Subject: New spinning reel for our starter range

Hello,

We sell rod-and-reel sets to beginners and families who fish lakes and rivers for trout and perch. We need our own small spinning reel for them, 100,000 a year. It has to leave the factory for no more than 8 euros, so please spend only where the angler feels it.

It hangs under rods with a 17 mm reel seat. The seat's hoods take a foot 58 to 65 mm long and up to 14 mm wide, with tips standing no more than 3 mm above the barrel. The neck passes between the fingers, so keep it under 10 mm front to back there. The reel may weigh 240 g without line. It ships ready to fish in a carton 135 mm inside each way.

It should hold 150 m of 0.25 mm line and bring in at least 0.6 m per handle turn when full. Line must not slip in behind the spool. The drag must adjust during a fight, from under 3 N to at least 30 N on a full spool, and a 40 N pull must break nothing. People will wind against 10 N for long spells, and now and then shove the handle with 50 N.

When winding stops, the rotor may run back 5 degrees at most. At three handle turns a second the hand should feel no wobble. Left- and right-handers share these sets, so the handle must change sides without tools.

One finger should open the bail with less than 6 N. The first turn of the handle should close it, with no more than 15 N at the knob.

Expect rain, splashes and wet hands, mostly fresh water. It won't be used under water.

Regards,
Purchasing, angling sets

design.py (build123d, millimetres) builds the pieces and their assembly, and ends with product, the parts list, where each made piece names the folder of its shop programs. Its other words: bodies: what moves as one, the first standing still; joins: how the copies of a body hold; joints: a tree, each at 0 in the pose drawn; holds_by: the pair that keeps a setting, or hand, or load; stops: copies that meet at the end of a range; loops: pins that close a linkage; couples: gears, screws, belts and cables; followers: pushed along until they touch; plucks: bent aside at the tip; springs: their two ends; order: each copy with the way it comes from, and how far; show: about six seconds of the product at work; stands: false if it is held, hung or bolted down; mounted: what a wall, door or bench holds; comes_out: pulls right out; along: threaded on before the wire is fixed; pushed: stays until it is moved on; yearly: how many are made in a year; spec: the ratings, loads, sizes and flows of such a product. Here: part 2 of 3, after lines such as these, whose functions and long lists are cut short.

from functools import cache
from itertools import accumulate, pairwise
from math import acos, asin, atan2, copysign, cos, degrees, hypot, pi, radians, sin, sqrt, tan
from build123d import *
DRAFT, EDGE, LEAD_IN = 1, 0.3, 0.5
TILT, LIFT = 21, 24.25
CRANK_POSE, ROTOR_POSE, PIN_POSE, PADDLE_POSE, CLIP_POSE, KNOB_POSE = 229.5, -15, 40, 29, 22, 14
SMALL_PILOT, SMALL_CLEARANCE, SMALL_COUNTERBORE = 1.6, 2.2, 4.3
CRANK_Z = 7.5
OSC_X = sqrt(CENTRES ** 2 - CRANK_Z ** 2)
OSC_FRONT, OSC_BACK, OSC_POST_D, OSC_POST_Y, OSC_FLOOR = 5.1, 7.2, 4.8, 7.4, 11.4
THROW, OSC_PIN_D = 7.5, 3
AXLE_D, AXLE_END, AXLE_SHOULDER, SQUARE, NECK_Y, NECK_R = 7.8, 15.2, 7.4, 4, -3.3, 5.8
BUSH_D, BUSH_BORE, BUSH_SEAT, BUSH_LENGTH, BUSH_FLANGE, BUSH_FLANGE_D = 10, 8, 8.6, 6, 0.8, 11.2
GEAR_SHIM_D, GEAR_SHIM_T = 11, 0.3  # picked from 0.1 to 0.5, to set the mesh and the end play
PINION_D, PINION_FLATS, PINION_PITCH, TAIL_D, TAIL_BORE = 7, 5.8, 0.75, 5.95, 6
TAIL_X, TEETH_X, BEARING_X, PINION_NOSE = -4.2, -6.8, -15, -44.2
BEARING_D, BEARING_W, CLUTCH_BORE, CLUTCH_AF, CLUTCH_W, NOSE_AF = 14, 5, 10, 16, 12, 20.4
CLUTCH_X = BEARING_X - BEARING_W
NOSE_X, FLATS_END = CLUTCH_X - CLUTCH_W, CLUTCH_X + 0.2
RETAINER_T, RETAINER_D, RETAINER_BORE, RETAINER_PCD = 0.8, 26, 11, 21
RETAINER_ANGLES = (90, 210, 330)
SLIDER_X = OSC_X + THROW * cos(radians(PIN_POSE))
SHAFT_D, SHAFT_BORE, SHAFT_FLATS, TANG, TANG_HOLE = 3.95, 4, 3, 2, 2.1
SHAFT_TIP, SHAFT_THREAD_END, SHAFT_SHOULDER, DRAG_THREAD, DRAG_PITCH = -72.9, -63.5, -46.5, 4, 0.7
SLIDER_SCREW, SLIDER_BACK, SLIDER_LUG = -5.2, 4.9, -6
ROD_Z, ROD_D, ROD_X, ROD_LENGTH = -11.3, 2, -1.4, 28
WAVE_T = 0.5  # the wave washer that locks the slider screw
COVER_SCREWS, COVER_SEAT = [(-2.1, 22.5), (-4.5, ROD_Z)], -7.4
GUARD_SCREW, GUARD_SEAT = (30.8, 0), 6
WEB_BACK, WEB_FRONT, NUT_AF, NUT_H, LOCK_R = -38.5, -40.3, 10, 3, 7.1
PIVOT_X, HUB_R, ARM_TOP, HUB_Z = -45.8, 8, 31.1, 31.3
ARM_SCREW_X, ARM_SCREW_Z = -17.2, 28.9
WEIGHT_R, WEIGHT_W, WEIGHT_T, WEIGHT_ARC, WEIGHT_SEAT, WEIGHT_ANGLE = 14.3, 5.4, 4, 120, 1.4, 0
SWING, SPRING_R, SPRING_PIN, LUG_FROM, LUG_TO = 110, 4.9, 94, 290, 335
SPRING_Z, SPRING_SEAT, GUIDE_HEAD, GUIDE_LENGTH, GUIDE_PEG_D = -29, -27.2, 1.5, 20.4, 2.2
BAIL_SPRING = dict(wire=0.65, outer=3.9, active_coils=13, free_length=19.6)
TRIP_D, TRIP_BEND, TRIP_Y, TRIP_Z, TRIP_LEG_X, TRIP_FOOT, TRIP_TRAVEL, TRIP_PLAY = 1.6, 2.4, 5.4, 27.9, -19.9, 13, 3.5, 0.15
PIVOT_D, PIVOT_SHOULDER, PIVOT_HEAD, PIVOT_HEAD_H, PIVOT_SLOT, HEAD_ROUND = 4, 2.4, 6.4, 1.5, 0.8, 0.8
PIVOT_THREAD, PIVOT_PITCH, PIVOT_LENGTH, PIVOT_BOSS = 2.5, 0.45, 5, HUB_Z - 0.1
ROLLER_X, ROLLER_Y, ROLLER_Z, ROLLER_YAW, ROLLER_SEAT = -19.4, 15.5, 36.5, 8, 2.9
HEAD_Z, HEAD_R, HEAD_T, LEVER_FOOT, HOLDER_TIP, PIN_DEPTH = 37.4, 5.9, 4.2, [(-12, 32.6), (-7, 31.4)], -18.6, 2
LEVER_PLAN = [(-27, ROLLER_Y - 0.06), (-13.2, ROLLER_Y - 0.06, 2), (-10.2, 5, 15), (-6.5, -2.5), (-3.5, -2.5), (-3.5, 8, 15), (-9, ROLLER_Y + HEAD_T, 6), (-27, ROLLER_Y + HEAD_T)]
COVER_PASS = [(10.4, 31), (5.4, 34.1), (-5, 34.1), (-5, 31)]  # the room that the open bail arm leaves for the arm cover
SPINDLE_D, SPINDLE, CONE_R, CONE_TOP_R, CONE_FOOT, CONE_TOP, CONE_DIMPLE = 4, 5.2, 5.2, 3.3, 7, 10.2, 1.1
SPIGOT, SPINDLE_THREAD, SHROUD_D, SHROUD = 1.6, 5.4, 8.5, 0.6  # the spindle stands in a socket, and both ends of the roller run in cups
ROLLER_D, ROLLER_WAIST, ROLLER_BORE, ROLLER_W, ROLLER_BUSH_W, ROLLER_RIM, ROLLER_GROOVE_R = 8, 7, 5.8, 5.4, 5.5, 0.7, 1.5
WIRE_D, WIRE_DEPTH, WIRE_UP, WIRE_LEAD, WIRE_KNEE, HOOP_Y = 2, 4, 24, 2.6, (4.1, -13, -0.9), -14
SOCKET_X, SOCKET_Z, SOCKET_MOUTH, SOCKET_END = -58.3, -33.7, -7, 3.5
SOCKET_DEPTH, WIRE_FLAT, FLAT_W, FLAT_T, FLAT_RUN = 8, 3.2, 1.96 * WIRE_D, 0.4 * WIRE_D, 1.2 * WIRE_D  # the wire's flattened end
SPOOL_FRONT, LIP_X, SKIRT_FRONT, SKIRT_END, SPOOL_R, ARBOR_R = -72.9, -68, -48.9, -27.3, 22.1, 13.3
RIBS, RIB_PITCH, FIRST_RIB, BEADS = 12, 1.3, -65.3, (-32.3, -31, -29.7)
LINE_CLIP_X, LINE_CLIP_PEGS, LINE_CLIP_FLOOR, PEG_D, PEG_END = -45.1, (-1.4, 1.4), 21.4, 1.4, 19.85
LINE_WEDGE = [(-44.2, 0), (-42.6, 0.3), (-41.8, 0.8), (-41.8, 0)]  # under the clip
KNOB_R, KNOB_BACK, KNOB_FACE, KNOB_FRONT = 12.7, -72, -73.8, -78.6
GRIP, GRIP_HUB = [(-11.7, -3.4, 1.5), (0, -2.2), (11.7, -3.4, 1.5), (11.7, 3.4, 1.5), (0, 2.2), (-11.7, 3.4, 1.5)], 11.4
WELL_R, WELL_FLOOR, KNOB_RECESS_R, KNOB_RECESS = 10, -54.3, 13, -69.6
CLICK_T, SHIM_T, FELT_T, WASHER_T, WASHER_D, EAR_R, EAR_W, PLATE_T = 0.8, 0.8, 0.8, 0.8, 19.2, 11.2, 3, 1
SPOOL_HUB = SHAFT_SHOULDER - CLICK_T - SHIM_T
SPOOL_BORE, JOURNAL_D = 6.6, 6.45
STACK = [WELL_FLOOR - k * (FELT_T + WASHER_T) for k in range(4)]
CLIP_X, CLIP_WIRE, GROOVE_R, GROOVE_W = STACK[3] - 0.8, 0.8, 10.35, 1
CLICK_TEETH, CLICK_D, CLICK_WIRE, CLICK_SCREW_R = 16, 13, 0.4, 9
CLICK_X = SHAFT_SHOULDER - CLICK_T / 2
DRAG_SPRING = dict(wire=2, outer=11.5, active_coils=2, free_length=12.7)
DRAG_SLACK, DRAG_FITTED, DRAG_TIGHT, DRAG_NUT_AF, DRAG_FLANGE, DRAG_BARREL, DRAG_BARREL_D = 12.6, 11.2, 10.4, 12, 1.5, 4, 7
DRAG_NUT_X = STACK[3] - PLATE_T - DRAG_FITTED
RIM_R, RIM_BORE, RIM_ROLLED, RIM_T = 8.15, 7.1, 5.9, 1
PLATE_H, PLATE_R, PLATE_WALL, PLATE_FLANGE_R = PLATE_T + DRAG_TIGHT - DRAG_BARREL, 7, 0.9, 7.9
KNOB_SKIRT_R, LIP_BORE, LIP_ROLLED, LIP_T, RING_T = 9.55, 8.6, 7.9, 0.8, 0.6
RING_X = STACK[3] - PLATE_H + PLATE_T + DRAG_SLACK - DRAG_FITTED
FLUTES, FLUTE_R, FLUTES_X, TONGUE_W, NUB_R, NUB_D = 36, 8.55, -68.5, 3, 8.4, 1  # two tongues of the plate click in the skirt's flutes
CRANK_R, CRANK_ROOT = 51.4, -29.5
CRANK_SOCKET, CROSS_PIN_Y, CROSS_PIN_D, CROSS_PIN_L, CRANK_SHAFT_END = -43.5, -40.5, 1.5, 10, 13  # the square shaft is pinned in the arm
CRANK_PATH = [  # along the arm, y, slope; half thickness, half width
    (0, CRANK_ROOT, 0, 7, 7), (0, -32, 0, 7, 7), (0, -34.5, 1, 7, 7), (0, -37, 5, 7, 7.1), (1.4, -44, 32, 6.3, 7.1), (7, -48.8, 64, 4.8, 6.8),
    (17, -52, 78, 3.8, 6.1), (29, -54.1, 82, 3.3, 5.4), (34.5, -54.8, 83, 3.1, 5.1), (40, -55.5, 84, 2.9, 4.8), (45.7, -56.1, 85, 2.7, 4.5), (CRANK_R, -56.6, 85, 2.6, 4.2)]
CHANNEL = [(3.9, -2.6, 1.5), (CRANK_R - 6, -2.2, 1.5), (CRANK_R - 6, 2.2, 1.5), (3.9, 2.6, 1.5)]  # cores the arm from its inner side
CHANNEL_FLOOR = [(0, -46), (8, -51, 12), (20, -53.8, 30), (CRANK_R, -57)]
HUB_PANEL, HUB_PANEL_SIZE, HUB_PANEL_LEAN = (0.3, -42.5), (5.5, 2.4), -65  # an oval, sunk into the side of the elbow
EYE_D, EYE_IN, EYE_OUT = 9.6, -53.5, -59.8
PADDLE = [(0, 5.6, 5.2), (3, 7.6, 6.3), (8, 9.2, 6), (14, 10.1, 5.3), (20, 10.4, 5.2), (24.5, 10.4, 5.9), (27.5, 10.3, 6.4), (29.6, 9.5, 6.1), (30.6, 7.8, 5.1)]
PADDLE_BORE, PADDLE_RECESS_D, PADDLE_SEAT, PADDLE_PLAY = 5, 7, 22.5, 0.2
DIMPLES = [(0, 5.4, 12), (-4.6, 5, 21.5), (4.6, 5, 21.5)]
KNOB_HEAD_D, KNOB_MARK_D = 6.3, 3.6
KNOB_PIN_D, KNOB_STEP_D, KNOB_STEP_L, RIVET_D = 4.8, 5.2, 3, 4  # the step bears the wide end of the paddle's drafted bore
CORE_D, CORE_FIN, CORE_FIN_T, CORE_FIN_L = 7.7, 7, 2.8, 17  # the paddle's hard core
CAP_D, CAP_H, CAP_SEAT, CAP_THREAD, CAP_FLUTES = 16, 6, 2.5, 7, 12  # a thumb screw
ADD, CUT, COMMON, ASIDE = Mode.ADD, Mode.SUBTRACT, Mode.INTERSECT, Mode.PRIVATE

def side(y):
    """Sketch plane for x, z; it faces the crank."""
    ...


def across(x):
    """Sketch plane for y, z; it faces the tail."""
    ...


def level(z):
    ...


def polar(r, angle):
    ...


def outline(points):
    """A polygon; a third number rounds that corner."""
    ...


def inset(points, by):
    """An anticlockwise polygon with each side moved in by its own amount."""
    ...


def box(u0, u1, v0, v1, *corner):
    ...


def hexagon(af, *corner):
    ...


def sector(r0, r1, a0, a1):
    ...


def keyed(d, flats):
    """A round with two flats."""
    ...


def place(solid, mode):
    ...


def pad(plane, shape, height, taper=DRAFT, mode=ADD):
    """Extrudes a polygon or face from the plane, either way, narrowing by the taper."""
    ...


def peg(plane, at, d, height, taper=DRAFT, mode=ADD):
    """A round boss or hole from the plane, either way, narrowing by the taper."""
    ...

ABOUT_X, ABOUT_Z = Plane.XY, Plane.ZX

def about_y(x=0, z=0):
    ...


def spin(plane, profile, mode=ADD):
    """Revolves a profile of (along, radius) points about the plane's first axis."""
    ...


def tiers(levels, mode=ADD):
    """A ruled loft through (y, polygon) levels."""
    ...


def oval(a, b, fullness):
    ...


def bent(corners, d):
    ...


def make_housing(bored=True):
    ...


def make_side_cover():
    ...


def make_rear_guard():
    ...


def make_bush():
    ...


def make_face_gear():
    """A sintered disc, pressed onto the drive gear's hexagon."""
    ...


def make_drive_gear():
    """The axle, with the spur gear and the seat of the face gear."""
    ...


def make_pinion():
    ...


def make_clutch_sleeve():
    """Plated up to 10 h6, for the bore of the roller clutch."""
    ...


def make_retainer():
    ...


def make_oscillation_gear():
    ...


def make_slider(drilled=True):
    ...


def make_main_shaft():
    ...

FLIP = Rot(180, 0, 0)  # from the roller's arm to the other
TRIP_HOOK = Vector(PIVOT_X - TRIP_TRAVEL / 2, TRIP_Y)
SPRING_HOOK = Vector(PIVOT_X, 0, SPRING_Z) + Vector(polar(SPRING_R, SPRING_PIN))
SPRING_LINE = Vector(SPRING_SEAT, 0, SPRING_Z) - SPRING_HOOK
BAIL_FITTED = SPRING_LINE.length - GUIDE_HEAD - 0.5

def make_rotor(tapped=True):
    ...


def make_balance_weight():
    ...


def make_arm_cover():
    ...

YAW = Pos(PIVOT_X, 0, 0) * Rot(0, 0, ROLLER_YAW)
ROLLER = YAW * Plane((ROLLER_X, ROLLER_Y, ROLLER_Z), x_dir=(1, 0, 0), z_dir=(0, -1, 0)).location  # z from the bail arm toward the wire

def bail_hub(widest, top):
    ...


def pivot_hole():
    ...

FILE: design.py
def cover_pass(mode=CUT):
    return place(Rot(0, 0, SWING - ROLLER_YAW) * pad(across(5), COVER_PASS, 20, 0, ASIDE) - peg(level(30), (0, 0), 2 * HUB_R, 5, -1.5, ASIDE), mode)


def roller_hole(mode=CUT):
    centre = ROLLER_X, ROLLER_Z
    return peg(side(ROLLER_Y + SPIGOT), centre, SMALL_CLEARANCE, -HEAD_T, 0, mode), peg(side(ROLLER_Y + ROLLER_SEAT), centre, SMALL_COUNTERBORE, -20, -DRAFT, mode)

def roller_cup(mode=CUT):
    centre = ROLLER_X, ROLLER_Z
    return peg(side(ROLLER_Y + SPIGOT), centre, SPINDLE_D + 0.05, SPIGOT, 0, mode), peg(side(ROLLER_Y + SHROUD), centre, SHROUD_D, 3, -DRAFT, mode)


def trip_groove():
    r = hypot(TRIP_TRAVEL / 2, TRIP_Y)
    half, hook = degrees(atan2(TRIP_TRAVEL / 2, TRIP_Y)), degrees(asin(TRIP_D / 2 / r))
    section = Plane.XZ * outline(box(TRIP_Y - TRIP_D / 2 - TRIP_PLAY, r + TRIP_D / 2 + TRIP_PLAY, HUB_Z - 1, HUB_Z + PIN_DEPTH))
    add(Rot(0, 0, 90 + half - hook - ROLLER_YAW) * Solid.revolve(section, SWING - 2 * (half - hook), Axis.Z), mode=CUT)


@cache
def make_bail_arm():
    x, z, r = ROLLER_X, HEAD_Z, HEAD_R
    with BuildPart() as arm:
        with BuildSketch(side(22)):
            with BuildLine():
                head = CenterArc((x, z), r, 62, 208)
                Spline(head @ 0, (-10, 39), (-3, 35.2), tangents=(-(head % 0), (1, -0.3)))
                Polyline((-3, 35.2), (-3, LEVER_FOOT[-1][1]), *LEVER_FOOT[::-1], head @ 1)
            make_face()
        extrude(amount=26)
        pad(level(30), LEVER_PLAN, 15, 0.55, COMMON)
        cover_pass()
        bail_hub(HUB_Z + 0.3, 35.7)
        pivot_hole()
        pad(level(HUB_Z), sector(3.2, 6.2, LUG_FROM - ROLLER_YAW, LUG_TO - ROLLER_YAW), -2.8, 0)
        trip_groove()
        roller_hole()
        roller_cup()
    return arm.part


SOCKET = Plane((SOCKET_X - PIVOT_X, -SOCKET_MOUTH, -SOCKET_Z), x_dir=(1, 0, 0), z_dir=(0, -1, 0))
SOCKET_RECESS, STAKE_STOCK = box(-2.1, 1.1, -1.6, 1.6), 0.2


def wire_socket(start=-1, mode=CUT):
    """A slot that narrows to wedge the wire's flat."""
    rings = [(start, WIRE_D + 0.15, FLAT_W + 0.3), (SOCKET_DEPTH - WIRE_FLAT - FLAT_RUN + 0.5, WIRE_D + 0.05, FLAT_W + 0.15), (SOCKET_DEPTH, FLAT_T + 0.04, FLAT_W + 0.04)]
    return place(Solid.make_loft([SOCKET.offset(depth) * outline(box(-t / 2, t / 2, -w / 2, w / 2)).outer_wire() for depth, t, w in rings], ruled=True), mode)


@cache
def make_bail_holder(staked=True):
    """Drawn the same way up as the bail arm; it is fitted upside down."""
    x, mouth, z = SOCKET.offset(0 if staked else -STAKE_STOCK).origin
    with BuildPart() as holder:
        lever = [(HOLDER_TIP, -3, 2.8), (-3, -3.7), (-2.4, 7.4), (HOLDER_TIP, 3, 2.8)]
        add(Solid.make_loft([level(z + dz) * outline(inset(lever, by)).outer_wire() for dz, by in ((-2.3, 0.6), (0, 0), (2.3, 0.9))]))
        spin(about_y(x - 0.9, z), [(-SOCKET_END, 0), (-SOCKET_END, 3.7, 1.2), (mouth, 3.7, 1), (mouth, 0)])
        bail_hub(z, 36.2)
        pivot_hole()
        peg(level(HUB_Z), polar(SPRING_R, -SPRING_PIN), GUIDE_PEG_D + 0.1, PIN_DEPTH, 0, CUT)
        if staked:  # a square punch upsets the socket's mouth, which closes behind the flat
            wire_socket(SOCKET_DEPTH - WIRE_FLAT - FLAT_RUN)
            peg(SOCKET, (0, 0), WIRE_D, SOCKET_DEPTH - WIRE_FLAT - FLAT_RUN, 0, CUT)
            pad(SOCKET, SOCKET_RECESS, 1, mode=CUT)
        else:
            wire_socket()
    return holder.part


@cache
def make_pivot_screw():
    with BuildPart() as screw:
        top, r = PIVOT_SHOULDER + PIVOT_HEAD_H, PIVOT_THREAD / 2
        spin(ABOUT_Z, [(-PIVOT_LENGTH, 0), (-PIVOT_LENGTH, r - EDGE), (EDGE - PIVOT_LENGTH, r), (0, r), (0, PIVOT_D / 2), (PIVOT_SHOULDER, PIVOT_D / 2),
                       (PIVOT_SHOULDER, PIVOT_HEAD / 2), (top, PIVOT_HEAD / 2, HEAD_ROUND), (top, 0)])
        pad(level(top), box(-PIVOT_HEAD, PIVOT_HEAD, -PIVOT_SLOT / 2, PIVOT_SLOT / 2), -PIVOT_SLOT, 0, CUT)
    return screw.part


CONE_SLOPE = atan2(CONE_R - CONE_TOP_R, CONE_TOP - CONE_FOOT)
WIRE_MOUTH = Vector(*polar((CONE_R + CONE_TOP_R) / 2, WIRE_UP), (CONE_FOOT + CONE_TOP) / 2)
WIRE_WAY = Vector(*polar(cos(CONE_SLOPE), WIRE_UP), sin(CONE_SLOPE))
HOLDER = [  # height, radius
    (-SPIGOT, 0), (-SPIGOT, SPINDLE_D / 2), (SPINDLE, SPINDLE_D / 2), (SPINDLE, SHROUD_D / 2), (SPINDLE - SHROUD, SHROUD_D / 2), (SPINDLE - SHROUD, CONE_R - EDGE),
    (SPINDLE - SHROUD + EDGE, CONE_R), (CONE_FOOT, CONE_R), (CONE_TOP, CONE_TOP_R), (CONE_TOP, CONE_DIMPLE), (CONE_TOP - 0.6, CONE_DIMPLE / 2), (CONE_TOP - 0.6, 0)]
BRAZE_BORE = WIRE_D + 0.1


@cache
def make_roller_holder():
    with BuildPart() as holder:
        spin(ABOUT_Z, HOLDER)
        peg(level(-SPIGOT), (0, 0), 2, SPINDLE_THREAD, 0, CUT)
        peg(level(-SPIGOT), (0, 0), SMALL_PILOT, SPINDLE_THREAD + 0.8, 0, CUT)
        peg(Plane(WIRE_MOUTH + WIRE_WAY, z_dir=WIRE_WAY), (0, 0), BRAZE_BORE, -WIRE_DEPTH - 1, 0, CUT)
    return holder.part


@cache
def make_line_roller():
    r = ROLLER_D / 2
    with BuildPart() as roller:
        spin(ABOUT_Z, [(0, ROLLER_BORE / 2), (0, r), (ROLLER_RIM, r), (ROLLER_W / 2, ROLLER_WAIST / 2, ROLLER_GROOVE_R), (ROLLER_W - ROLLER_RIM, r), (ROLLER_W, r), (ROLLER_W, ROLLER_BORE / 2)])
    return roller.part


@cache
def make_roller_bush():
    with BuildPart() as bush:
        with BuildSketch():
            Circle(ROLLER_BORE / 2 - 0.07)
            Circle(SPINDLE_D / 2 + 0.07, mode=CUT)
        extrude(amount=ROLLER_BUSH_W)
    return bush.part


def bail_corners(short=0):
    start, lead = ((ROLLER * Pos(WIRE_MOUTH + WIRE_WAY * s)).position for s in (-WIRE_DEPTH, WIRE_LEAD))
    knee = lead + Vector(WIRE_KNEE)
    socket = Vector(SOCKET_X, SOCKET_MOUTH + SOCKET_DEPTH - short, SOCKET_Z)
    r = hypot(knee.X - socket.X, knee.Z - socket.Z) / 2
    return [(start, 0), (lead, 4), (knee, 5), ((knee.X, HOOP_Y - r, knee.Z), r), ((socket.X, HOOP_Y - r, socket.Z), r), (socket, 0)]


def trip_corners():
    x, y = TRIP_HOOK.X, TRIP_HOOK.Y
    return [((x, y, HUB_Z + PIN_DEPTH - 0.2), 0), ((x, y, TRIP_Z), TRIP_BEND), ((TRIP_LEG_X, y, TRIP_Z), TRIP_BEND), ((TRIP_LEG_X, y, TRIP_FOOT), 0)]


@cache
def make_bail_wire():
    end = SOCKET_MOUTH + SOCKET_DEPTH
    section = lambda t, w, r: box(SOCKET_X - t / 2, SOCKET_X + t / 2, SOCKET_Z - w / 2, SOCKET_Z + w / 2, r)
    flat = section(FLAT_T, FLAT_W, 0.1)
    with BuildPart() as wire:
        add(bent(bail_corners(WIRE_FLAT + FLAT_RUN), WIRE_D))
        tiers([(end - WIRE_FLAT - FLAT_RUN, section(0.96 * WIRE_D, 0.96 * WIRE_D, 0.45 * WIRE_D)), (end - WIRE_FLAT, flat), (end, flat)])
    return wire.part


@cache
def make_trip_lever():
    return bent(trip_corners(), TRIP_D)


@cache
def make_spring_guide():
    with BuildPart() as guide:
        spin(ABOUT_X, [(-1.3, 0), (-1.3, 1.2), (GUIDE_HEAD - 0.75, 1.4), (GUIDE_HEAD - 0.75, 1.8), (GUIDE_HEAD, 1.8), (GUIDE_HEAD, 1.05), (GUIDE_LENGTH, 0.9, 0.5), (GUIDE_LENGTH, 0)])
        peg(level(0), (0, 0), GUIDE_PEG_D, 0.15 - SPRING_Z - HUB_Z - PIN_DEPTH, 0)
    return guide.part


def coil(spring, length):
    with BuildPart() as tube:
        with BuildSketch():
            Circle(spring["outer"] / 2)
            Circle(spring["outer"] / 2 - spring["wire"], mode=CUT)
        extrude(amount=length)
    return tube.part


def make_bail_spring():
    return coil(BAIL_SPRING, BAIL_FITTED)


# ---------------------------------------------------------------- spool and drag
def clip_shape(grow):
    """The D of the line clip, in x and z."""
    front, half = SKIRT_FRONT + 0.9 - 2 * grow, 3 + grow
    with BuildSketch() as shape:
        with BuildLine():
            nose = [(-44.8, -half + 0.3), (-42 + grow, 0), (-44.8, half - 0.3)]
            ThreePointArc(nose)
            Polyline(nose[2], (front, half), (front, -half), nose[0])
        make_face()
    return shape.face()

def peg_holes(mode=CUT):
    return [peg(side(-SPOOL_R), (LINE_CLIP_X, z), PEG_D + 0.1, PEG_END - 0.2 - SPOOL_R, 0, mode) for z in LINE_CLIP_PEGS]

@cache
def make_spool(grooved=True):
    ribs = [p for k in range(RIBS) for p in ((FIRST_RIB + (k - 0.5) * RIB_PITCH, ARBOR_R - 0.6), (FIRST_RIB + k * RIB_PITCH, ARBOR_R + 0.15, 0.55))]
    beads = [p for x in BEADS for p in ((x - 0.5, SPOOL_R, 0.3), (x, SPOOL_R - 0.45), (x + 0.5, SPOOL_R, 0.3))]
    inner = SKIRT_FRONT + 2.1
    with BuildPart() as spool:
        spin(ABOUT_X, [
            (WELL_FLOOR, SPOOL_BORE / 2), (WELL_FLOOR, WELL_R - 0.15), (KNOB_RECESS, WELL_R + 0.05), (KNOB_RECESS, KNOB_RECESS_R), (SPOOL_FRONT, KNOB_RECESS_R + 0.1),
            (SPOOL_FRONT, 15, 0.6), (-70.6, 17.2, 1), (LIP_X - 0.8, 17.7, 0.8), (LIP_X - 0.55, SPOOL_R - 0.1, 0.55), (LIP_X + 0.65, SPOOL_R - 0.1, 0.55), (-66.4, ARBOR_R + 0.2, 0.6),
            *ribs, (FIRST_RIB + (RIBS - 0.5) * RIB_PITCH, ARBOR_R - 0.6), (-49.8, ARBOR_R + 0.4, 0.6), (SKIRT_FRONT, SPOOL_R, 1.3), *beads, (SKIRT_END, SPOOL_R, 0.8),
            (SKIRT_END, 20.3), (inner, 20, 0.8), (inner - 0.6, 11.1, 0.6), (WELL_FLOOR + 2, 10.9, 0.6), (WELL_FLOOR + 2, 5.1, 0.6), (SPOOL_HUB, 4.9), (SPOOL_HUB, SPOOL_BORE / 2 + 0.07)])
        # slots for the eared washer, the wire clip's groove and the boss of the click spring
        pad(across(KNOB_RECESS), box(-EAR_W / 2 - 0.3, EAR_W / 2 + 0.3, -EAR_R - 0.35, EAR_R + 0.35), WELL_FLOOR - KNOB_RECESS, 0.6, CUT)
        if grooved:
            peg(across(CLIP_X - GROOVE_W / 2), (0, 0), 2 * GROOVE_R, GROOVE_W, 0, CUT)
        peg(across(WELL_FLOOR + 1), (CLICK_SCREW_R, 0), 4.4, CLICK_X - CLICK_WIRE / 2 - WELL_FLOOR - 1)
        peg(across(CLICK_X), (CLICK_SCREW_R, 0), SMALL_PILOT, -6, 0, CUT)
        pad(side(-SPOOL_R - 1), clip_shape(1), LINE_CLIP_FLOOR - SPOOL_R - 1, 0, CUT)
        peg_holes()
    return spool.part


def line_wedge(mode=CUT):
    """The gap under the clip's nose, in which the line's end jams."""
    return pad(level(-4), [(x, -LINE_CLIP_FLOOR - y) for x, y in LINE_WEDGE], 8, 0, mode)


@cache
def make_line_clip(staked=True):
    with BuildPart() as clip:
        pad(side(-LINE_CLIP_FLOOR), clip_shape(0), 1.2, 4)
        line_wedge()
        for z in LINE_CLIP_PEGS:
            peg(side(-LINE_CLIP_FLOOR), (LINE_CLIP_X, z), PEG_D, PEG_END - LINE_CLIP_FLOOR - 0.9 * (not staked), 0)
            if staked:  # melted over inside the skirt
                peg(side(-PEG_END), (LINE_CLIP_X, z), 1.5 * PEG_D, -0.4, 0)
    return clip.part


def shaft_hole():
    return keyed(SHAFT_BORE + 0.1, SHAFT_FLATS + 0.1)


def washer(rim, hole, thickness):
    with BuildPart() as disc:
        with BuildSketch():
            add(rim)
            add(hole, mode=CUT)
        extrude(amount=thickness)
    return disc.part


def disc(d):
    return Face(Wire.make_circle(d / 2))


CLICK_RIM = [(*polar(CLICK_D / 2 + 0.2 - 1.2 * (1 - k % 2), 180 * k / CLICK_TEETH), 0.4) for k in range(2 * CLICK_TEETH)]


def make_click_wheel():
    return washer(outline(CLICK_RIM), shaft_hole(), CLICK_T)


def make_spool_sleeve():
    """The spool's round journal; pressed on the shaft's flats, it keeps click wheel and shim on."""
    return washer(disc(JOURNAL_D), keyed(SHAFT_D - 0.02, SHAFT_FLATS - 0.08), SPOOL_HUB - WELL_FLOOR - 0.3)


def make_felt_washer():
    return washer(disc(WASHER_D), disc(4.5), FELT_T)


def make_keyed_washer():
    return washer(disc(WASHER_D), shaft_hole(), WASHER_T)


def make_eared_washer():
    return washer(disc(WASHER_D) + outline(box(-EAR_W / 2, EAR_W / 2, -EAR_R, EAR_R, 0.5)), disc(5), WASHER_T)


def clip_corners():
    ring = [(*polar(GROOVE_R - 0.1, 60 * k), 0) for k in range(6)]
    ends = [Vector(ring[5]) + (Vector(ring[0]) - Vector(ring[5])) * t for t in (0.7, 0.3)]
    return [(ends[0], 0), *((p, 2) for p in ring), (ends[1], 0)]


def click_corners():
    """An eye round the screw, a leg, and a tip between two teeth of the click wheel."""
    r, eye = 1 + CLICK_WIRE / 2 + 0.1, Pos(CLICK_SCREW_R, 0) * Rot(0, 0, 45)
    loop = [(eye * Pos(p)).position for p in ((0.4, r), (-r, r), (-r, -r), (r, -r))]
    knee = (eye * Pos(r, 11.5)).position
    return [(loop[0], 0), *((p, r - 0.2) for p in loop[1:]), (knee, 1), (knee.normalized() * (CLICK_D / 2 - 0.55), 0)]


def make_wire_clip():
    return bent(clip_corners(), CLIP_WIRE)


def make_click_spring():
    return bent(click_corners(), CLICK_WIRE)


def tongue_slots(mode=CUT):
    return [pad(level(PLATE_T), box(a * 5, a * 9, b * TONGUE_W / 2, b * (TONGUE_W / 2 + 1)), PLATE_H, -0.55, mode) for a in (1, -1) for b in (1, -1)]


@cache
def make_pressure_plate():
    flange, inner = PLATE_H - PLATE_T, PLATE_R - PLATE_WALL
    with BuildPart() as plate:
        spin(ABOUT_Z, [(0, 0), (0, PLATE_R - 0.07), (flange, PLATE_R), (flange, PLATE_FLANGE_R), (PLATE_H, PLATE_FLANGE_R), (PLATE_H, inner + 0.02), (PLATE_T, inner - 0.05),
                       (PLATE_T, 3.55), (PLATE_H, 3.45), (PLATE_H, 0)])
        tongue_slots()
        for way in (1, -1):
            peg(level(flange), (way * (NUB_R - NUB_D / 2), 0), NUB_D, PLATE_T, 0)
        pad(level(0), keyed(SHAFT_BORE + 0.2, SHAFT_FLATS + 0.2), PLATE_H, 0, CUT)
    return plate.part


def make_knob_ring():
    return washer(disc(2 * LIP_BORE - 0.1), disc(2 * PLATE_R + 0.4), RING_T)


def make_drag_spring():
    return coil(DRAG_SPRING, DRAG_FITTED)


@cache
def make_drag_nut():
    with BuildPart() as nut:
        pad(level(0), hexagon(DRAG_NUT_AF), DRAG_FLANGE, 0)
        peg(level(0), (0, 0), DRAG_BARREL_D, -DRAG_BARREL, 0)
        peg(level(DRAG_FLANGE), (0, 0), DRAG_THREAD, -DRAG_FLANGE - DRAG_BARREL, 0, CUT)
    return nut.part


@cache
def make_drag_knob(rolled=True):
    with BuildPart() as knob:
        pad(across(KNOB_FACE + 0.5), GRIP, -6, 4)
        peg(across(KNOB_FACE + 0.5), (0, 0), GRIP_HUB, -6, 4)
        fillet(knob.edges(Select.NEW).filter_by(lambda edge: edge.bounding_box().size.X > 5), 1.5)
        spin(ABOUT_X, [(KNOB_BACK, 0), (KNOB_BACK, 14), (KNOB_FRONT + 2.2, 12.5), (KNOB_FRONT, 5, 20), (KNOB_FRONT, 0)], COMMON)
        fillet(knob.edges().filter_by(lambda edge: edge.bounding_box().max.X < KNOB_FACE - 1), 0.8)
        # the skirt, whose rim and lip are rolled hot over nut and ring, its flutes, the nut's pocket and the coring
        rim, lip = (RIM_ROLLED, LIP_ROLLED) if rolled else (RIM_BORE, LIP_BORE)
        rim_end = DRAG_NUT_X + RIM_T * (RIM_R ** 2 - RIM_ROLLED ** 2) / (RIM_R ** 2 - rim ** 2)
        lip_end = RING_X + RING_T + LIP_T * (KNOB_SKIRT_R ** 2 - LIP_ROLLED ** 2) / (KNOB_SKIRT_R ** 2 - lip ** 2)
        spin(ABOUT_X, [(KNOB_FACE, 0), (KNOB_FACE, KNOB_R - 0.1, 0.8), (KNOB_BACK, KNOB_R), (KNOB_BACK, KNOB_SKIRT_R + 0.1), (lip_end, KNOB_SKIRT_R - 0.01), (lip_end, lip + 0.03),
                       (RING_X + RING_T, lip), (RING_X + RING_T, LIP_BORE), (RING_X, LIP_BORE), (RING_X, RIM_R), (rim_end, RIM_R - 0.08), (rim_end, rim + 0.03), (DRAG_NUT_X, rim), (DRAG_NUT_X, 0)])
        star = [polar(RIM_R + 0.02 if k % 2 else FLUTE_R, 180 * k / FLUTES - KNOB_POSE) for k in range(2 * FLUTES)]
        pad(across(RING_X), star, FLUTES_X - RING_X, 0.55, CUT)
        pad(across(DRAG_NUT_X), hexagon(DRAG_NUT_AF + 0.1), -DRAG_FLANGE, 0, CUT)
        peg(across(DRAG_NUT_X), (0, 0), 7.4, KNOB_FRONT + 1.4 - DRAG_NUT_X, 2, CUT)
        pad(across(DRAG_NUT_X - DRAG_FLANGE), box(-6.1, 6.1, -1.2, 1.2), -3, 2, CUT)
    return knob.part


# ---------------------------------------------------------------- crank
def crank_channel():
    with BuildPart() as channel:
        pad(side(CRANK_ROOT), CHANNEL, 30, 1.5)
        pad(level(-5), [(0, -20), *CHANNEL_FLOOR, (CRANK_R, -20)], 10, 0, COMMON)
    return channel.part


@cache
def make_crank_arm(drilled=True):
    half = SQUARE / 2 + 0.18
    with BuildPart() as arm:
        add(Solid.make_loft([Pos(x, y) * Rot(90, slope, 0) * oval(t, w, 2 + slope / 150) for x, y, slope, t, w in CRANK_PATH]))
        with BuildSketch(mode=ASIDE) as panel:
            with Locations(HUB_PANEL):
                Ellipse(*HUB_PANEL_SIZE, rotation=HUB_PANEL_LEAN)
        add(pad(level(-3), panel.face(), -6, 0, ASIDE) - Pos(0, 0, EDGE) * arm.part, mode=CUT)
        spin(about_y(CRANK_R), [(EYE_IN, 0), (EYE_IN, EYE_D / 2, 1.9), (EYE_OUT, EYE_D / 2, 1.9), (EYE_OUT, 0)])
        pad(side(CRANK_ROOT), box(-half, half, -half, half), CRANK_ROOT - CRANK_SOCKET, 0.6, CUT)
        add(crank_channel(), mode=CUT)
        peg(side(EYE_IN), (CRANK_R, 0), RIVET_D + 0.1, 8, 0, CUT)
        if drilled:
            peg(level(-CROSS_PIN_L / 2), (0, CROSS_PIN_Y), CROSS_PIN_D, 16, 0, CUT)
    return arm.part


@cache
def make_collar():
    half = SQUARE / 2 + 0.2
    with BuildPart() as collar:
        spin(about_y(), [(-AXLE_END, 0), (-AXLE_END, 3.9), (CRANK_ROOT + 2, 4.1), (CRANK_ROOT + 2, 5.5), (-AXLE_END, 6.5), (-AXLE_END, 8.3), (-AXLE_END - 1.4, 8.25, 0.5),
                         (-AXLE_END - 2, 7.8), (CRANK_ROOT, 7.2, 0.3), (CRANK_ROOT, 0)])
        pad(side(-AXLE_END), box(-half, half, -half, half), -AXLE_END - CRANK_ROOT, 0.55, CUT)
    return collar.part


@cache
def make_crank_shaft():
    with BuildPart() as shaft:
        pad(side(CRANK_SHAFT_END), box(-SQUARE / 2, SQUARE / 2, -SQUARE / 2, SQUARE / 2), CRANK_SHAFT_END - CRANK_SOCKET, 0)
        peg(side(CRANK_SHAFT_END), (0, 0), 2.5, CAP_THREAD, 0, CUT)
        peg(side(CRANK_SHAFT_END), (0, 0), 2.05, CAP_THREAD + 2, 0, CUT)
        peg(level(-3), (0, CROSS_PIN_Y), CROSS_PIN_D, 6, 0, CUT)
    return shaft.part


@cache
def make_cap():
    """Moulded over the head of its screw."""
    r = CAP_D / 2
    with BuildPart() as cap:
        spin(ABOUT_Z, [(0, 0), (0, 4.2), (CAP_H - 1.8, 4.4), (CAP_H - 1.8, r - 2.2), (0, r - 1.7), (0, r), (CAP_H, r - 0.4, 1.8), (CAP_H, 0)])
        for k in range(CAP_FLUTES):
            peg(level(CAP_H), polar(r + 0.6, 360 * (k + 0.5) / CAP_FLUTES), 2.6, -CAP_H, 2, CUT)
        add(Pos(0, 0, CAP_SEAT) * make_cap_screw(), mode=CUT)
    return cap.part


@cache
def make_paddle_core():
    """It runs on the knob pin; two fins key it in the soft paddle."""
    with BuildPart() as core:
        peg(level(PADDLE_SEAT), (0, 0), CORE_D, -PADDLE_SEAT, 0.8)
        pad(level(PADDLE_SEAT), box(-CORE_FIN, CORE_FIN, -CORE_FIN_T / 2, CORE_FIN_T / 2, 0.8), -CORE_FIN_L)
        peg(level(0), (0, 0), PADDLE_BORE, PADDLE_SEAT, -0.55, CUT)
    return core.part


@cache
def make_paddle():
    top = PADDLE[-1][0]
    with BuildPart() as paddle:
        add(Solid.make_loft([level(z) * oval(w, t, 2 + z / 40) for z, w, t in PADDLE]))
        with Locations([(x, way * (y + 2.4), z) for x, y, z in DIMPLES for way in (1, -1)]):
            Sphere(3, mode=CUT)
        add(make_paddle_core(), mode=CUT)
        peg(level(0), (0, 0), PADDLE_BORE + 1, top, 0, CUT)
        peg(level(top), (0, 0), PADDLE_RECESS_D, PADDLE_SEAT - top, 0.6, CUT)
    return paddle.part


@cache
def make_knob_pin(riveted=True):
    """A shouldered rivet; z runs from its shoulder out through the paddle."""
    head, grip, r = PADDLE_SEAT + 2 * PADDLE_PLAY, EYE_IN - EYE_OUT, RIVET_D / 2
    tail = [(-grip - 1, 0), (-grip - 1, r + 0.9, 0.6), (-grip, r + 0.9), (-grip, r)] if riveted else [(-grip - 2, 0), (-grip - 2, r)]
    with BuildPart() as pin:
        spin(ABOUT_Z, [*tail, (0, r), (0, KNOB_PIN_D / 2), (head - KNOB_STEP_L - EDGE, KNOB_PIN_D / 2), (head - KNOB_STEP_L, KNOB_STEP_D / 2), (head, KNOB_STEP_D / 2),
                       (head, KNOB_HEAD_D / 2), (head + 1.6, KNOB_HEAD_D / 2, HEAD_ROUND), (head + 1.6, 0)])
        peg(level(head + 1.6), (0, 0), KNOB_MARK_D, -EDGE, 0, CUT)
    return pin.part


# ---------------------------------------------------------------- bought parts
def make_screw(d, length, tapping=True):
    """A pan head screw with a cross recess."""
    r, h = (0.95 * d, 0.83 * d) if tapping else (d, 0.8 * d + 0.1 * (d > 2))
    point = [(-length, 0.2), (0.8 * d - length, d / 2)] if tapping else [(-length, 0.38 * d), (0.12 * d - length, d / 2)]
    with BuildPart() as screw:
        spin(ABOUT_Z, [(-length, 0), *point, (0, d / 2), (0, r), (h, r, 0.55 * h), (h, 0)])
        for turn in (45, 135):
            pad(level(h).rotated((0, 0, turn)), box(-0.6 * r, 0.6 * r, -0.14 * d, 0.14 * d), -0.6 * h, 0, CUT)
    return screw.part


@cache
def make_cap_screw():
    with BuildPart() as screw:
        pad(level(0), hexagon(5), 1.7, 0)
        spin(ABOUT_Z, [(-10, 0), (-10, 0.95), (-9.7, 1.25), (0, 1.25), (0, 0)])
    return screw.part


def make_roller_clutch():
    return washer(outline(hexagon(CLUTCH_AF, 0.5)), disc(CLUTCH_BORE), CLUTCH_W)


def make_ring(bore, outside, width):
    return washer(disc(outside), disc(bore), width)


def make_dowel(d, length):
    with BuildPart() as dowel:
        Cylinder(d / 2, length, align=(Align.CENTER, Align.CENTER, Align.MIN))
        chamfer(dowel.edges().filter_by(GeomType.CIRCLE), 0.2)
    return dowel.part


def make_rotor_nut():
    return washer(outline(hexagon(NUT_AF)), disc(PINION_D), NUT_H)


# ---------------------------------------------------------------- assembly
REEL = Pos(0, 0, LIFT) * Rot(0, TILT, 0)
CRANK = REEL * Pos(0, 0, CRANK_Z) * Rot(0, -CRANK_POSE, 0)
OSC = REEL * Pos(OSC_X, 0, 0) * Rot(0, -PIN_POSE, 0)
ROTOR = REEL * Rot(ROTOR_POSE, 0, 0)
SPOOL = REEL * Rot(CLIP_POSE, 0, 0)
KNOB = REEL * Rot(KNOB_POSE, 0, 0)
WEIGHT = ROTOR * Rot(WEIGHT_ANGLE, 0, 0)
GUIDE = ROTOR * Pos(SPRING_HOOK) * Rot(0, 0, degrees(atan2(SPRING_LINE.Y, SPRING_LINE.X)))


def forward(x, y=0, z=0):
    """Stands a piece on x with its axis toward the drag knob; its own x lies along y."""
    return Plane((x, y, z), x_dir=(0, 1, 0), z_dir=(-1, 0, 0)).location


def near(x, y, z):
    return Plane((x, y, z), x_dir=(1, 0, 0), z_dir=(0, -1, 0)).location


def far(x, y, z):
    return Plane((x, y, z), x_dir=(1, 0, 0), z_dir=(0, 1, 0)).location


if __name__ == "__main__":
    long_screw, nose_screw, short_screw, arm_screw = make_screw(2.2, 13), make_screw(2.2, 6.5), make_screw(2, 5), make_screw(2, 6)
    felt, keyed_washer = make_felt_washer(), make_keyed_washer()
    paddle = CRANK * near(CRANK_R, EYE_OUT - PADDLE_PLAY, 0) * Rot(0, 0, PADDLE_POSE - CRANK_POSE)
    assembly = Compound(children=[
        REEL * make_housing(),  # Housing-1
        REEL * make_side_cover(),  # Side cover-1
        REEL * make_rear_guard(),  # Rear guard-1
        *[REEL * near(x, COVER_SEAT, z) * long_screw for x, z in COVER_SCREWS],  # Cover screw
        REEL * far(GUARD_SCREW[0], GUARD_SEAT, GUARD_SCREW[1]) * make_screw(2, 10),  # Guard screw-1
        REEL * far(0, BUSH_SEAT, CRANK_Z) * make_bush(),  # Bush-1
        REEL * near(0, -BUSH_SEAT, CRANK_Z) * make_bush(),  # Bush-2
        *[REEL * face(0, s * (BUSH_SEAT - BUSH_FLANGE), CRANK_Z) * make_ring(BUSH_BORE, GEAR_SHIM_D, GEAR_SHIM_T) for face, s in ((near, 1), (far, -1))],  # Gear shim
        CRANK * make_drive_gear(),  # Drive gear-1
        CRANK * make_face_gear(),  # Face gear-1
        ROTOR * make_pinion(),  # Pinion-1

        REEL * forward(BEARING_X) * make_ring(PINION_D, 9.8, BEARING_W),  # Bearing inner ring-1
        REEL * forward(BEARING_X) * make_ring(9.9, BEARING_D, BEARING_W),  # Bearing outer ring-1
        REEL * forward(CLUTCH_X) * make_roller_clutch(),  # Roller clutch-1

        ROTOR * forward(CLUTCH_X) * make_clutch_sleeve(),  # Clutch sleeve-1
        REEL * across(NOSE_X - RETAINER_T).location * make_retainer(),  # Retainer-1
        *[REEL * forward(NOSE_X - RETAINER_T, *polar(RETAINER_PCD / 2, a)) * nose_screw for a in RETAINER_ANGLES],  # Retainer screw
        OSC * make_oscillation_gear(),  # Oscillation gear-1
        REEL * near(OSC_X, OSC_POST_Y, 0) * make_ring(2.7, 6, 0.5),  # Post washer-1
        REEL * near(OSC_X, OSC_POST_Y - 0.5, 0) * short_screw,  # Small screw-1
        REEL * Pos(SLIDER_X, 0, 0) * make_slider(),  # Slider-1
        REEL * forward(ROD_X + ROD_LENGTH, 0, ROD_Z) * make_dowel(ROD_D, ROD_LENGTH),  # Guide rod-1
        REEL * make_main_shaft(),  # Main shaft-1
        REEL * near(SLIDER_X + SLIDER_SCREW, -TANG / 2, 0) * make_ring(2.2, 5, WAVE_T),  # Slider washer-1
        REEL * near(SLIDER_X + SLIDER_SCREW, -TANG / 2 - WAVE_T, 0) * make_screw(2, 6, False),  # Slider screw-1
        ROTOR * make_rotor(),  # Rotor-1
        ROTOR * forward(WEB_FRONT) * make_rotor_nut(),  # Rotor nut-1
        ROTOR * forward(WEB_FRONT, 0, LOCK_R) * short_screw,  # Small screw-2
        WEIGHT * forward(WEB_FRONT) * make_balance_weight(),  # Balance weight-1
        WEIGHT * forward(WEB_FRONT - WEIGHT_SEAT, WEIGHT_R) * arm_screw,  # Weight screw-1
        *[ROTOR * turn * make_arm_cover() for turn in (Rot(), FLIP)],  # Arm cover
        *[ROTOR * turn * Pos(ARM_SCREW_X, 0, ARM_SCREW_Z) * arm_screw for turn in (Rot(), FLIP)],  # Arm screw
        ROTOR * YAW * make_bail_arm(),  # Bail arm-1
        ROTOR * FLIP * Pos(PIVOT_X, 0, 0) * make_bail_holder(),  # Bail holder-1
        *[ROTOR * turn * Pos(PIVOT_X, 0, PIVOT_BOSS) * make_pivot_screw() for turn in (Rot(), FLIP)],  # Pivot screw
        ROTOR * make_bail_wire(),  # Bail wire-1
        ROTOR * ROLLER * make_roller_holder(),  # Roller holder-1
        ROTOR * ROLLER * Pos(0, 0, (SPINDLE - SHROUD - ROLLER_W) / 2) * make_line_roller(),  # Line roller-1
        ROTOR * ROLLER * Pos(0, 0, (SPINDLE - SHROUD - ROLLER_BUSH_W) / 2) * make_roller_bush(),  # Roller bush-1
        ROTOR * ROLLER * Pos(0, 0, -ROLLER_SEAT) * FLIP * make_screw(2, 6, False),  # Roller screw-1
        ROTOR * make_trip_lever(),  # Trip lever-1
        GUIDE * make_spring_guide(),  # Spring guide-1
        GUIDE * across(GUIDE_HEAD).location * make_bail_spring(),  # Bail spring-1
        REEL * forward(SHAFT_SHOULDER) * make_click_wheel(),  # Click wheel-1
        REEL * forward(SHAFT_SHOULDER - CLICK_T) * make_ring(4.3, 9, SHIM_T),  # Shim-1
        REEL * forward(SPOOL_HUB) * make_spool_sleeve(),  # Spool sleeve-1
        SPOOL * make_spool(),  # Spool-1
        SPOOL * make_line_clip(),  # Line clip-1
        SPOOL * across(CLICK_X).location * make_click_spring(),  # Click spring-1
        SPOOL * forward(CLICK_X + CLICK_WIRE / 2, CLICK_SCREW_R) * FLIP * short_screw,  # Small screw-3
        *[SPOOL * forward(x) * felt for x in STACK[:3]],  # Felt washer
        *[REEL * forward(x - FELT_T) * keyed_washer for x in STACK[0:3:2]],  # Keyed washer
        SPOOL * forward(STACK[1] - FELT_T) * make_eared_washer(),  # Eared washer-1
        SPOOL * forward(CLIP_X) * make_wire_clip(),  # Wire clip-1
        REEL * forward(STACK[3]) * make_pressure_plate(),  # Pressure plate-1
        REEL * forward(STACK[3] - PLATE_T) * make_drag_spring(),  # Drag spring-1
        KNOB * forward(DRAG_NUT_X) * make_drag_nut(),  # Drag nut-1
        KNOB * forward(RING_X + RING_T) * make_knob_ring(),  # Knob ring-1
        KNOB * make_drag_knob(),  # Drag knob-1
        CRANK * make_crank_shaft(),  # Crank shaft-1
        CRANK * make_collar(),  # Collar-1
        CRANK * make_crank_arm(),  # Crank arm-1
        CRANK * Pos(0, CROSS_PIN_Y, 0.5 - CROSS_PIN_L / 2) * make_ring(CROSS_PIN_D - 0.6, CROSS_PIN_D, CROSS_PIN_L),  # Cross pin-1
        CRANK * near(CRANK_R, EYE_OUT, 0) * make_knob_pin(),  # Knob pin-1
        paddle * make_paddle_core(),  # Paddle core-1
        paddle * make_paddle(),  # Paddle-1
        CRANK * far(0, AXLE_END, 0) * make_cap(),  # Cap-1
        CRANK * far(0, AXLE_END + CAP_SEAT, 0) * make_cap_screw(),  # Cap screw-1
    ])


def at(frame, *point):
    return list((frame * Pos(*point)).position)


def way(frame, *direction):
    return list((frame * Pos(*direction)).position - frame.position)


def made(name, material, finish, **more):
    return {name: {"folder": name.lower().replace(" ", "_"), "material": material, "finish": finish, **more}}


def thread(male, d, pitch, start, end):
    return [{"male": male, "d": d, "pitch": pitch, "from": list(start), "to": list(end)}]


def put(names, frame=None, direction=None, travel=20):
    step = {"put": names.split(", ")}
    return step | {"from": way(frame, *direction), "travel": travel} if frame else step


GREY, DARK, BLACK, STEEL = "#58565c paint", "#4c4b52 plastic", "#26252a plastic", "stainless steel"
NEAR_SIDE, FAR_SIDE, AHEAD, BEHIND, UP, DOWN = (0, -1, 0), (0, 1, 0), (-1, 0, 0), (1, 0, 0), (0, 0, 1), (0, 0, -1)
DRAG_OFF, DRAG_FULL = (360 * travel / DRAG_PITCH for travel in (SHAFT_TIP - DRAG_NUT_X - DRAG_BARREL - 0.1, DRAG_FITTED - DRAG_TIGHT))
product = {
    "name": "Spinning fishing reel",
    "yearly": 100000,
    "pieces": {
        **made("Housing", "PA6-GF30", GREY), **made("Side cover", "PA6-GF30", GREY), **made("Rear guard", "ABS", "chrome"),
        **made("Bush", "acetal (POM)", "white plastic"), **made("Drive gear", "zinc", "zinc"), **made("Face gear", "stainless steel 420", STEEL),
        **made("Pinion", "stainless steel 420", STEEL, threads=thread(True, PINION_D, PINION_PITCH, (PINION_NOSE, 0, 0), (WEB_BACK, 0, 0))),
        **made("Clutch sleeve", "bearing steel 100Cr6", "chrome"), **made("Retainer", "stainless steel 304", STEEL),
        **made("Oscillation gear", "zinc", "zinc"), **made("Slider", "zinc", "zinc"),
        **made("Main shaft", "stainless steel 420", STEEL, threads=thread(True, DRAG_THREAD, DRAG_PITCH, (SHAFT_TIP, 0, 0), (SHAFT_THREAD_END, 0, 0))),
        **made("Rotor", "PA6-GF30", GREY, threads=[t for s in (1, -1) for t in thread(False, PIVOT_THREAD, PIVOT_PITCH, (PIVOT_X, 0, s * PIVOT_BOSS), (PIVOT_X, 0, s * 26))]),
        **made("Arm cover", "PA6-GF30", GREY), **made("Bail arm", "PA6-GF30", GREY), **made("Bail holder", "zinc", GREY, set=True), **made("Balance weight", "zinc", "zinc"),
        **made("Pivot screw", "stainless steel 304", STEEL, threads=thread(True, PIVOT_THREAD, PIVOT_PITCH, (0, 0, -PIVOT_LENGTH), (0, 0, 0))),
        **made("Bail wire", "stainless steel 304", "chrome"), **made("Roller holder", "brass C260", "chrome"),
        **made("Line roller", "brass C360", "chrome"), **made("Roller bush", "acetal (POM)", "white plastic"),
        **made("Trip lever", "stainless spring steel 301", STEEL), **made("Spring guide", "zinc", "zinc"),
        **made("Bail spring", "stainless spring steel 301", STEEL),
        **made("Spool", "ABS", "chrome"), **made("Spool sleeve", "acetal (POM)", "white plastic"), **made("Line clip", "acetal (POM)", "#3a3a3e plastic", set=True),
        **made("Click wheel", "stainless spring steel 301", STEEL), **made("Click spring", "stainless spring steel 301", STEEL, flexible=True),
        **made("Felt washer", "felt", "white felt"), **made("Keyed washer", "stainless spring steel 301", STEEL), **made("Eared washer", "stainless steel 304", STEEL),
        **made("Wire clip", "stainless spring steel 301", STEEL, flexible=True), **made("Pressure plate", "acetal (POM)", BLACK),
        **made("Drag spring", "stainless spring steel 301", STEEL),
        **made("Drag nut", "brass C260", "brass", threads=thread(False, DRAG_THREAD, DRAG_PITCH, (0, 0, -DRAG_BARREL), (0, 0, DRAG_FLANGE))),
        **made("Drag knob", "ABS", BLACK, set=True), **made("Knob ring", "stainless steel 304", STEEL),
        **made("Crank shaft", "stainless steel 420", STEEL), **made("Collar", "PA6-GF30", DARK), **made("Crank arm", "aluminium A380", GREY),
        **made("Knob pin", "stainless steel 304", STEEL, set=True), **made("Paddle", "TPU", "#585a68 plastic"), **made("Paddle core", "acetal (POM)", BLACK),
        **made("Cap", "PA6-GF30", DARK),
        "Bearing inner ring": {"bought": "ball bearing 687ZZ 7 x 14 x 5", "material": STEEL, "finish": STEEL},
        "Bearing outer ring": {"bought": "ball bearing 687ZZ 7 x 14 x 5", "material": STEEL, "finish": STEEL},
        "Roller clutch": {"bought": "one-way roller clutch for reels, 10 bore x 16 hexagon x 12", "material": STEEL, "finish": STEEL, "grams": 8},
        "Rotor nut": {"bought": "thin hexagon nut M7x0.75, 10 across flats", "material": "brass", "finish": "brass", "threads": thread(False, PINION_D, PINION_PITCH, (0, 0, 0), (0, 0, NUT_H))},
        **{name: {"bought": size, "material": STEEL, "finish": STEEL} for name, size in {
            "Guide rod": "hardened dowel pin ISO 8734 2 x 28", "Cross pin": "coiled spring pin ISO 8750 1.5 x 10", "Gear shim": "shim washer 8 x 11 x 0.3"}.items()},
        **{name: {"bought": size, "finish": STEEL} for name, size in {
            "Cover screw": "TAPPING 2.2x13", "Guard screw": "TAPPING 2x10", "Retainer screw": "TAPPING 2.2x6.5", "Arm screw": "TAPPING 2x6",
            "Small screw": "TAPPING 2x5", "Slider screw": "ISO7045 M2x6", "Roller screw": "ISO7045 M2x6", "Cap screw": "ISO4017 M2.5x10",
            "Post washer": "ISO7089 M2.5", "Slider washer": "DIN137 M2", "Weight screw": "TAPPING 2x6"}.items()},
        "Shim": {"bought": "NYLON M4"},
    },
    "bodies": {  # felt washers, shims and the roller bush float between their neighbours, and go here with one of them
        "frame": ["Housing-1"],
        "crank": ["Drive gear-1", "Face gear-1", "Crank shaft-1", "Collar-1", "Crank arm-1", "Cross pin-1", "Knob pin-1", "Cap-1", "Cap screw-1"],
        "paddle": ["Paddle core-1", "Paddle-1"],
        "rotor": ["Rotor-1", "Pinion-1", "Bearing inner ring-1", "Clutch sleeve-1", "Rotor nut-1", "Small screw-2", "Arm cover-1", "Arm cover-2",
                  "Arm screw-1", "Arm screw-2", "Pivot screw-1", "Pivot screw-2", "Bail spring-1", "Balance weight-1", "Weight screw-1"],
        "bail": ["Bail arm-1", "Bail holder-1", "Bail wire-1", "Roller holder-1", "Roller bush-1", "Roller screw-1"],
        "roller": ["Line roller-1"],
        "guide": ["Spring guide-1"],
        "trip": ["Trip lever-1"],
        "oscillator": ["Oscillation gear-1"],
        "shaft": ["Main shaft-1", "Slider-1", "Slider washer-1", "Slider screw-1", "Click wheel-1", "Shim-1", "Spool sleeve-1", "Keyed washer-1", "Keyed washer-2"],
        "plate": ["Pressure plate-1"],
        "spool": ["Spool-1", "Line clip-1", "Click spring-1", "Small screw-3", "Felt washer-1", "Felt washer-2", "Felt washer-3", "Eared washer-1", "Wire clip-1"],
        "knob": ["Drag knob-1", "Drag nut-1", "Knob ring-1", "Drag spring-1"],
    },
    "joins": [["Face gear-1", "Drive gear-1", "press"], ["Bearing outer ring-1", "Housing-1", "press"], ["Spool sleeve-1", "Main shaft-1", "press"],
              ["Bail wire-1", "Roller holder-1", "solder"],  # silver brazed, then plated as one
              ["Bail holder-1", "Bail wire-1", "stake"],
              ["Line clip-1", "Spool-1", "stake"], ["Wire clip-1", "Spool-1", "snap"],
              ["Drag knob-1", "Drag nut-1", "stake"], ["Drag knob-1", "Knob ring-1", "stake"],
              ["Cross pin-1", "Crank arm-1", "press"], ["Cross pin-1", "Crank shaft-1", "press"],
              ["Knob pin-1", "Crank arm-1", "stake"], ["Paddle-1", "Paddle core-1", "overmould"], ["Cap-1", "Cap screw-1", "overmould"],
              # these three are locked with thread-locking compound
              ["Pivot screw-1", "Rotor-1", "glue"], ["Pivot screw-2", "Rotor-1", "glue"], ["Roller screw-1", "Roller holder-1", "glue"]],
    "joints": [
        # the roller clutch lets crank and rotor turn the winding way only, and holds them against the line
        {"name": "crank", "type": "hinge", "on": "frame", "moves": "crank", "at": at(CRANK, 0, 0, 0), "axis": way(REEL, *NEAR_SIDE), "holds_by": "hand"},
        {"name": "paddle", "type": "hinge", "on": "crank", "moves": "paddle", "at": at(CRANK, CRANK_R, EYE_OUT - 10, 0), "axis": way(REEL, *NEAR_SIDE)},
        {"name": "rotor", "type": "hinge", "on": "frame", "moves": "rotor", "at": at(REEL, BEARING_X, 0, 0), "axis": way(REEL, *BEHIND)},
        {"name": "oscillator", "type": "hinge", "on": "frame", "moves": "oscillator", "at": at(OSC, 0, OSC_POST_Y, 0), "axis": way(REEL, *NEAR_SIDE)},
        {"name": "stroke", "type": "slide", "on": "frame", "moves": "shaft", "at": at(REEL, 0, 0, 0), "axis": way(REEL, *BEHIND),
         "range": [OSC_X - THROW - SLIDER_X, OSC_X + THROW - SLIDER_X]},
        {"name": "slip", "type": "hinge", "on": "shaft", "moves": "spool", "at": at(REEL, WELL_FLOOR, 0, 0), "axis": way(REEL, *BEHIND), "holds_by": ["Felt washer-1", "Keyed washer-1"]},
        # the drag spring's load on the thread and the plate's two clicking tongues keep the setting
        {"name": "drag", "type": "screw", "on": "shaft", "moves": "knob", "at": at(REEL, DRAG_NUT_X, 0, 0), "axis": way(REEL, *BEHIND), "pitch": DRAG_PITCH,
         "range": [DRAG_OFF, DRAG_FULL], "comes_out": True, "holds_by": ["Drag spring-1", "Drag nut-1"]},
        {"name": "plate", "type": "slide", "on": "shaft", "moves": "plate", "at": at(REEL, STACK[3], 0, 0), "axis": way(REEL, *BEHIND), "range": [SHAFT_TIP - STACK[3], 0], "comes_out": True},
        # a finger opens the bail; turning on, the trip lever rides up the housing's ramp and throws it past dead centre to shut
        {"name": "bail", "type": "hinge", "on": "rotor", "moves": "bail", "at": at(ROTOR, PIVOT_X, 0, HUB_Z), "axis": way(ROTOR, *DOWN), "range": [0, SWING]},
        {"name": "roller", "type": "hinge", "on": "bail", "moves": "roller", "at": at(ROTOR * ROLLER, 0, 0, SPINDLE / 2), "axis": way(ROTOR * ROLLER, *UP)},
        {"name": "guide", "type": "hinge", "on": "bail", "moves": "guide", "at": at(GUIDE, 0, 0, -3), "axis": way(ROTOR, *UP)},
        {"name": "trip", "type": "slide", "on": "rotor", "moves": "trip", "at": at(ROTOR, TRIP_LEG_X, TRIP_Y, TRIP_Z), "axis": way(ROTOR, *BEHIND), "range": [-TRIP_PLAY, TRIP_TRAVEL + TRIP_PLAY]},
    ],
    "stops": [{"joint": "bail", "at": angle, "between": ["Bail arm-1", "Rotor-1"]} for angle in (0, SWING)]
    + [{"joint": "drag", "at": DRAG_FULL, "between": ["Drag nut-1", "Pressure plate-1"]}],
    "followers": [{"joint": "trip", "between": ["Trip lever-1", "Bail arm-1", "Housing-1"], "pushed": True},
                  {"joint": "plate", "between": ["Pressure plate-1", "Knob ring-1"], "pushed": True}],
    "loops": [
        {"between": ["shaft", "oscillator"], "type": "slot", "at": at(OSC, THROW, 3.5, 0), "axis": way(REEL, *FAR_SIDE), "along": way(REEL, *UP)},
        {"between": ["guide", "rotor"], "type": "slot", "at": at(ROTOR, SPRING_SEAT + 0.7, 0, SPRING_Z), "axis": way(ROTOR, *UP), "along": way(GUIDE, *BEHIND)},
    ],
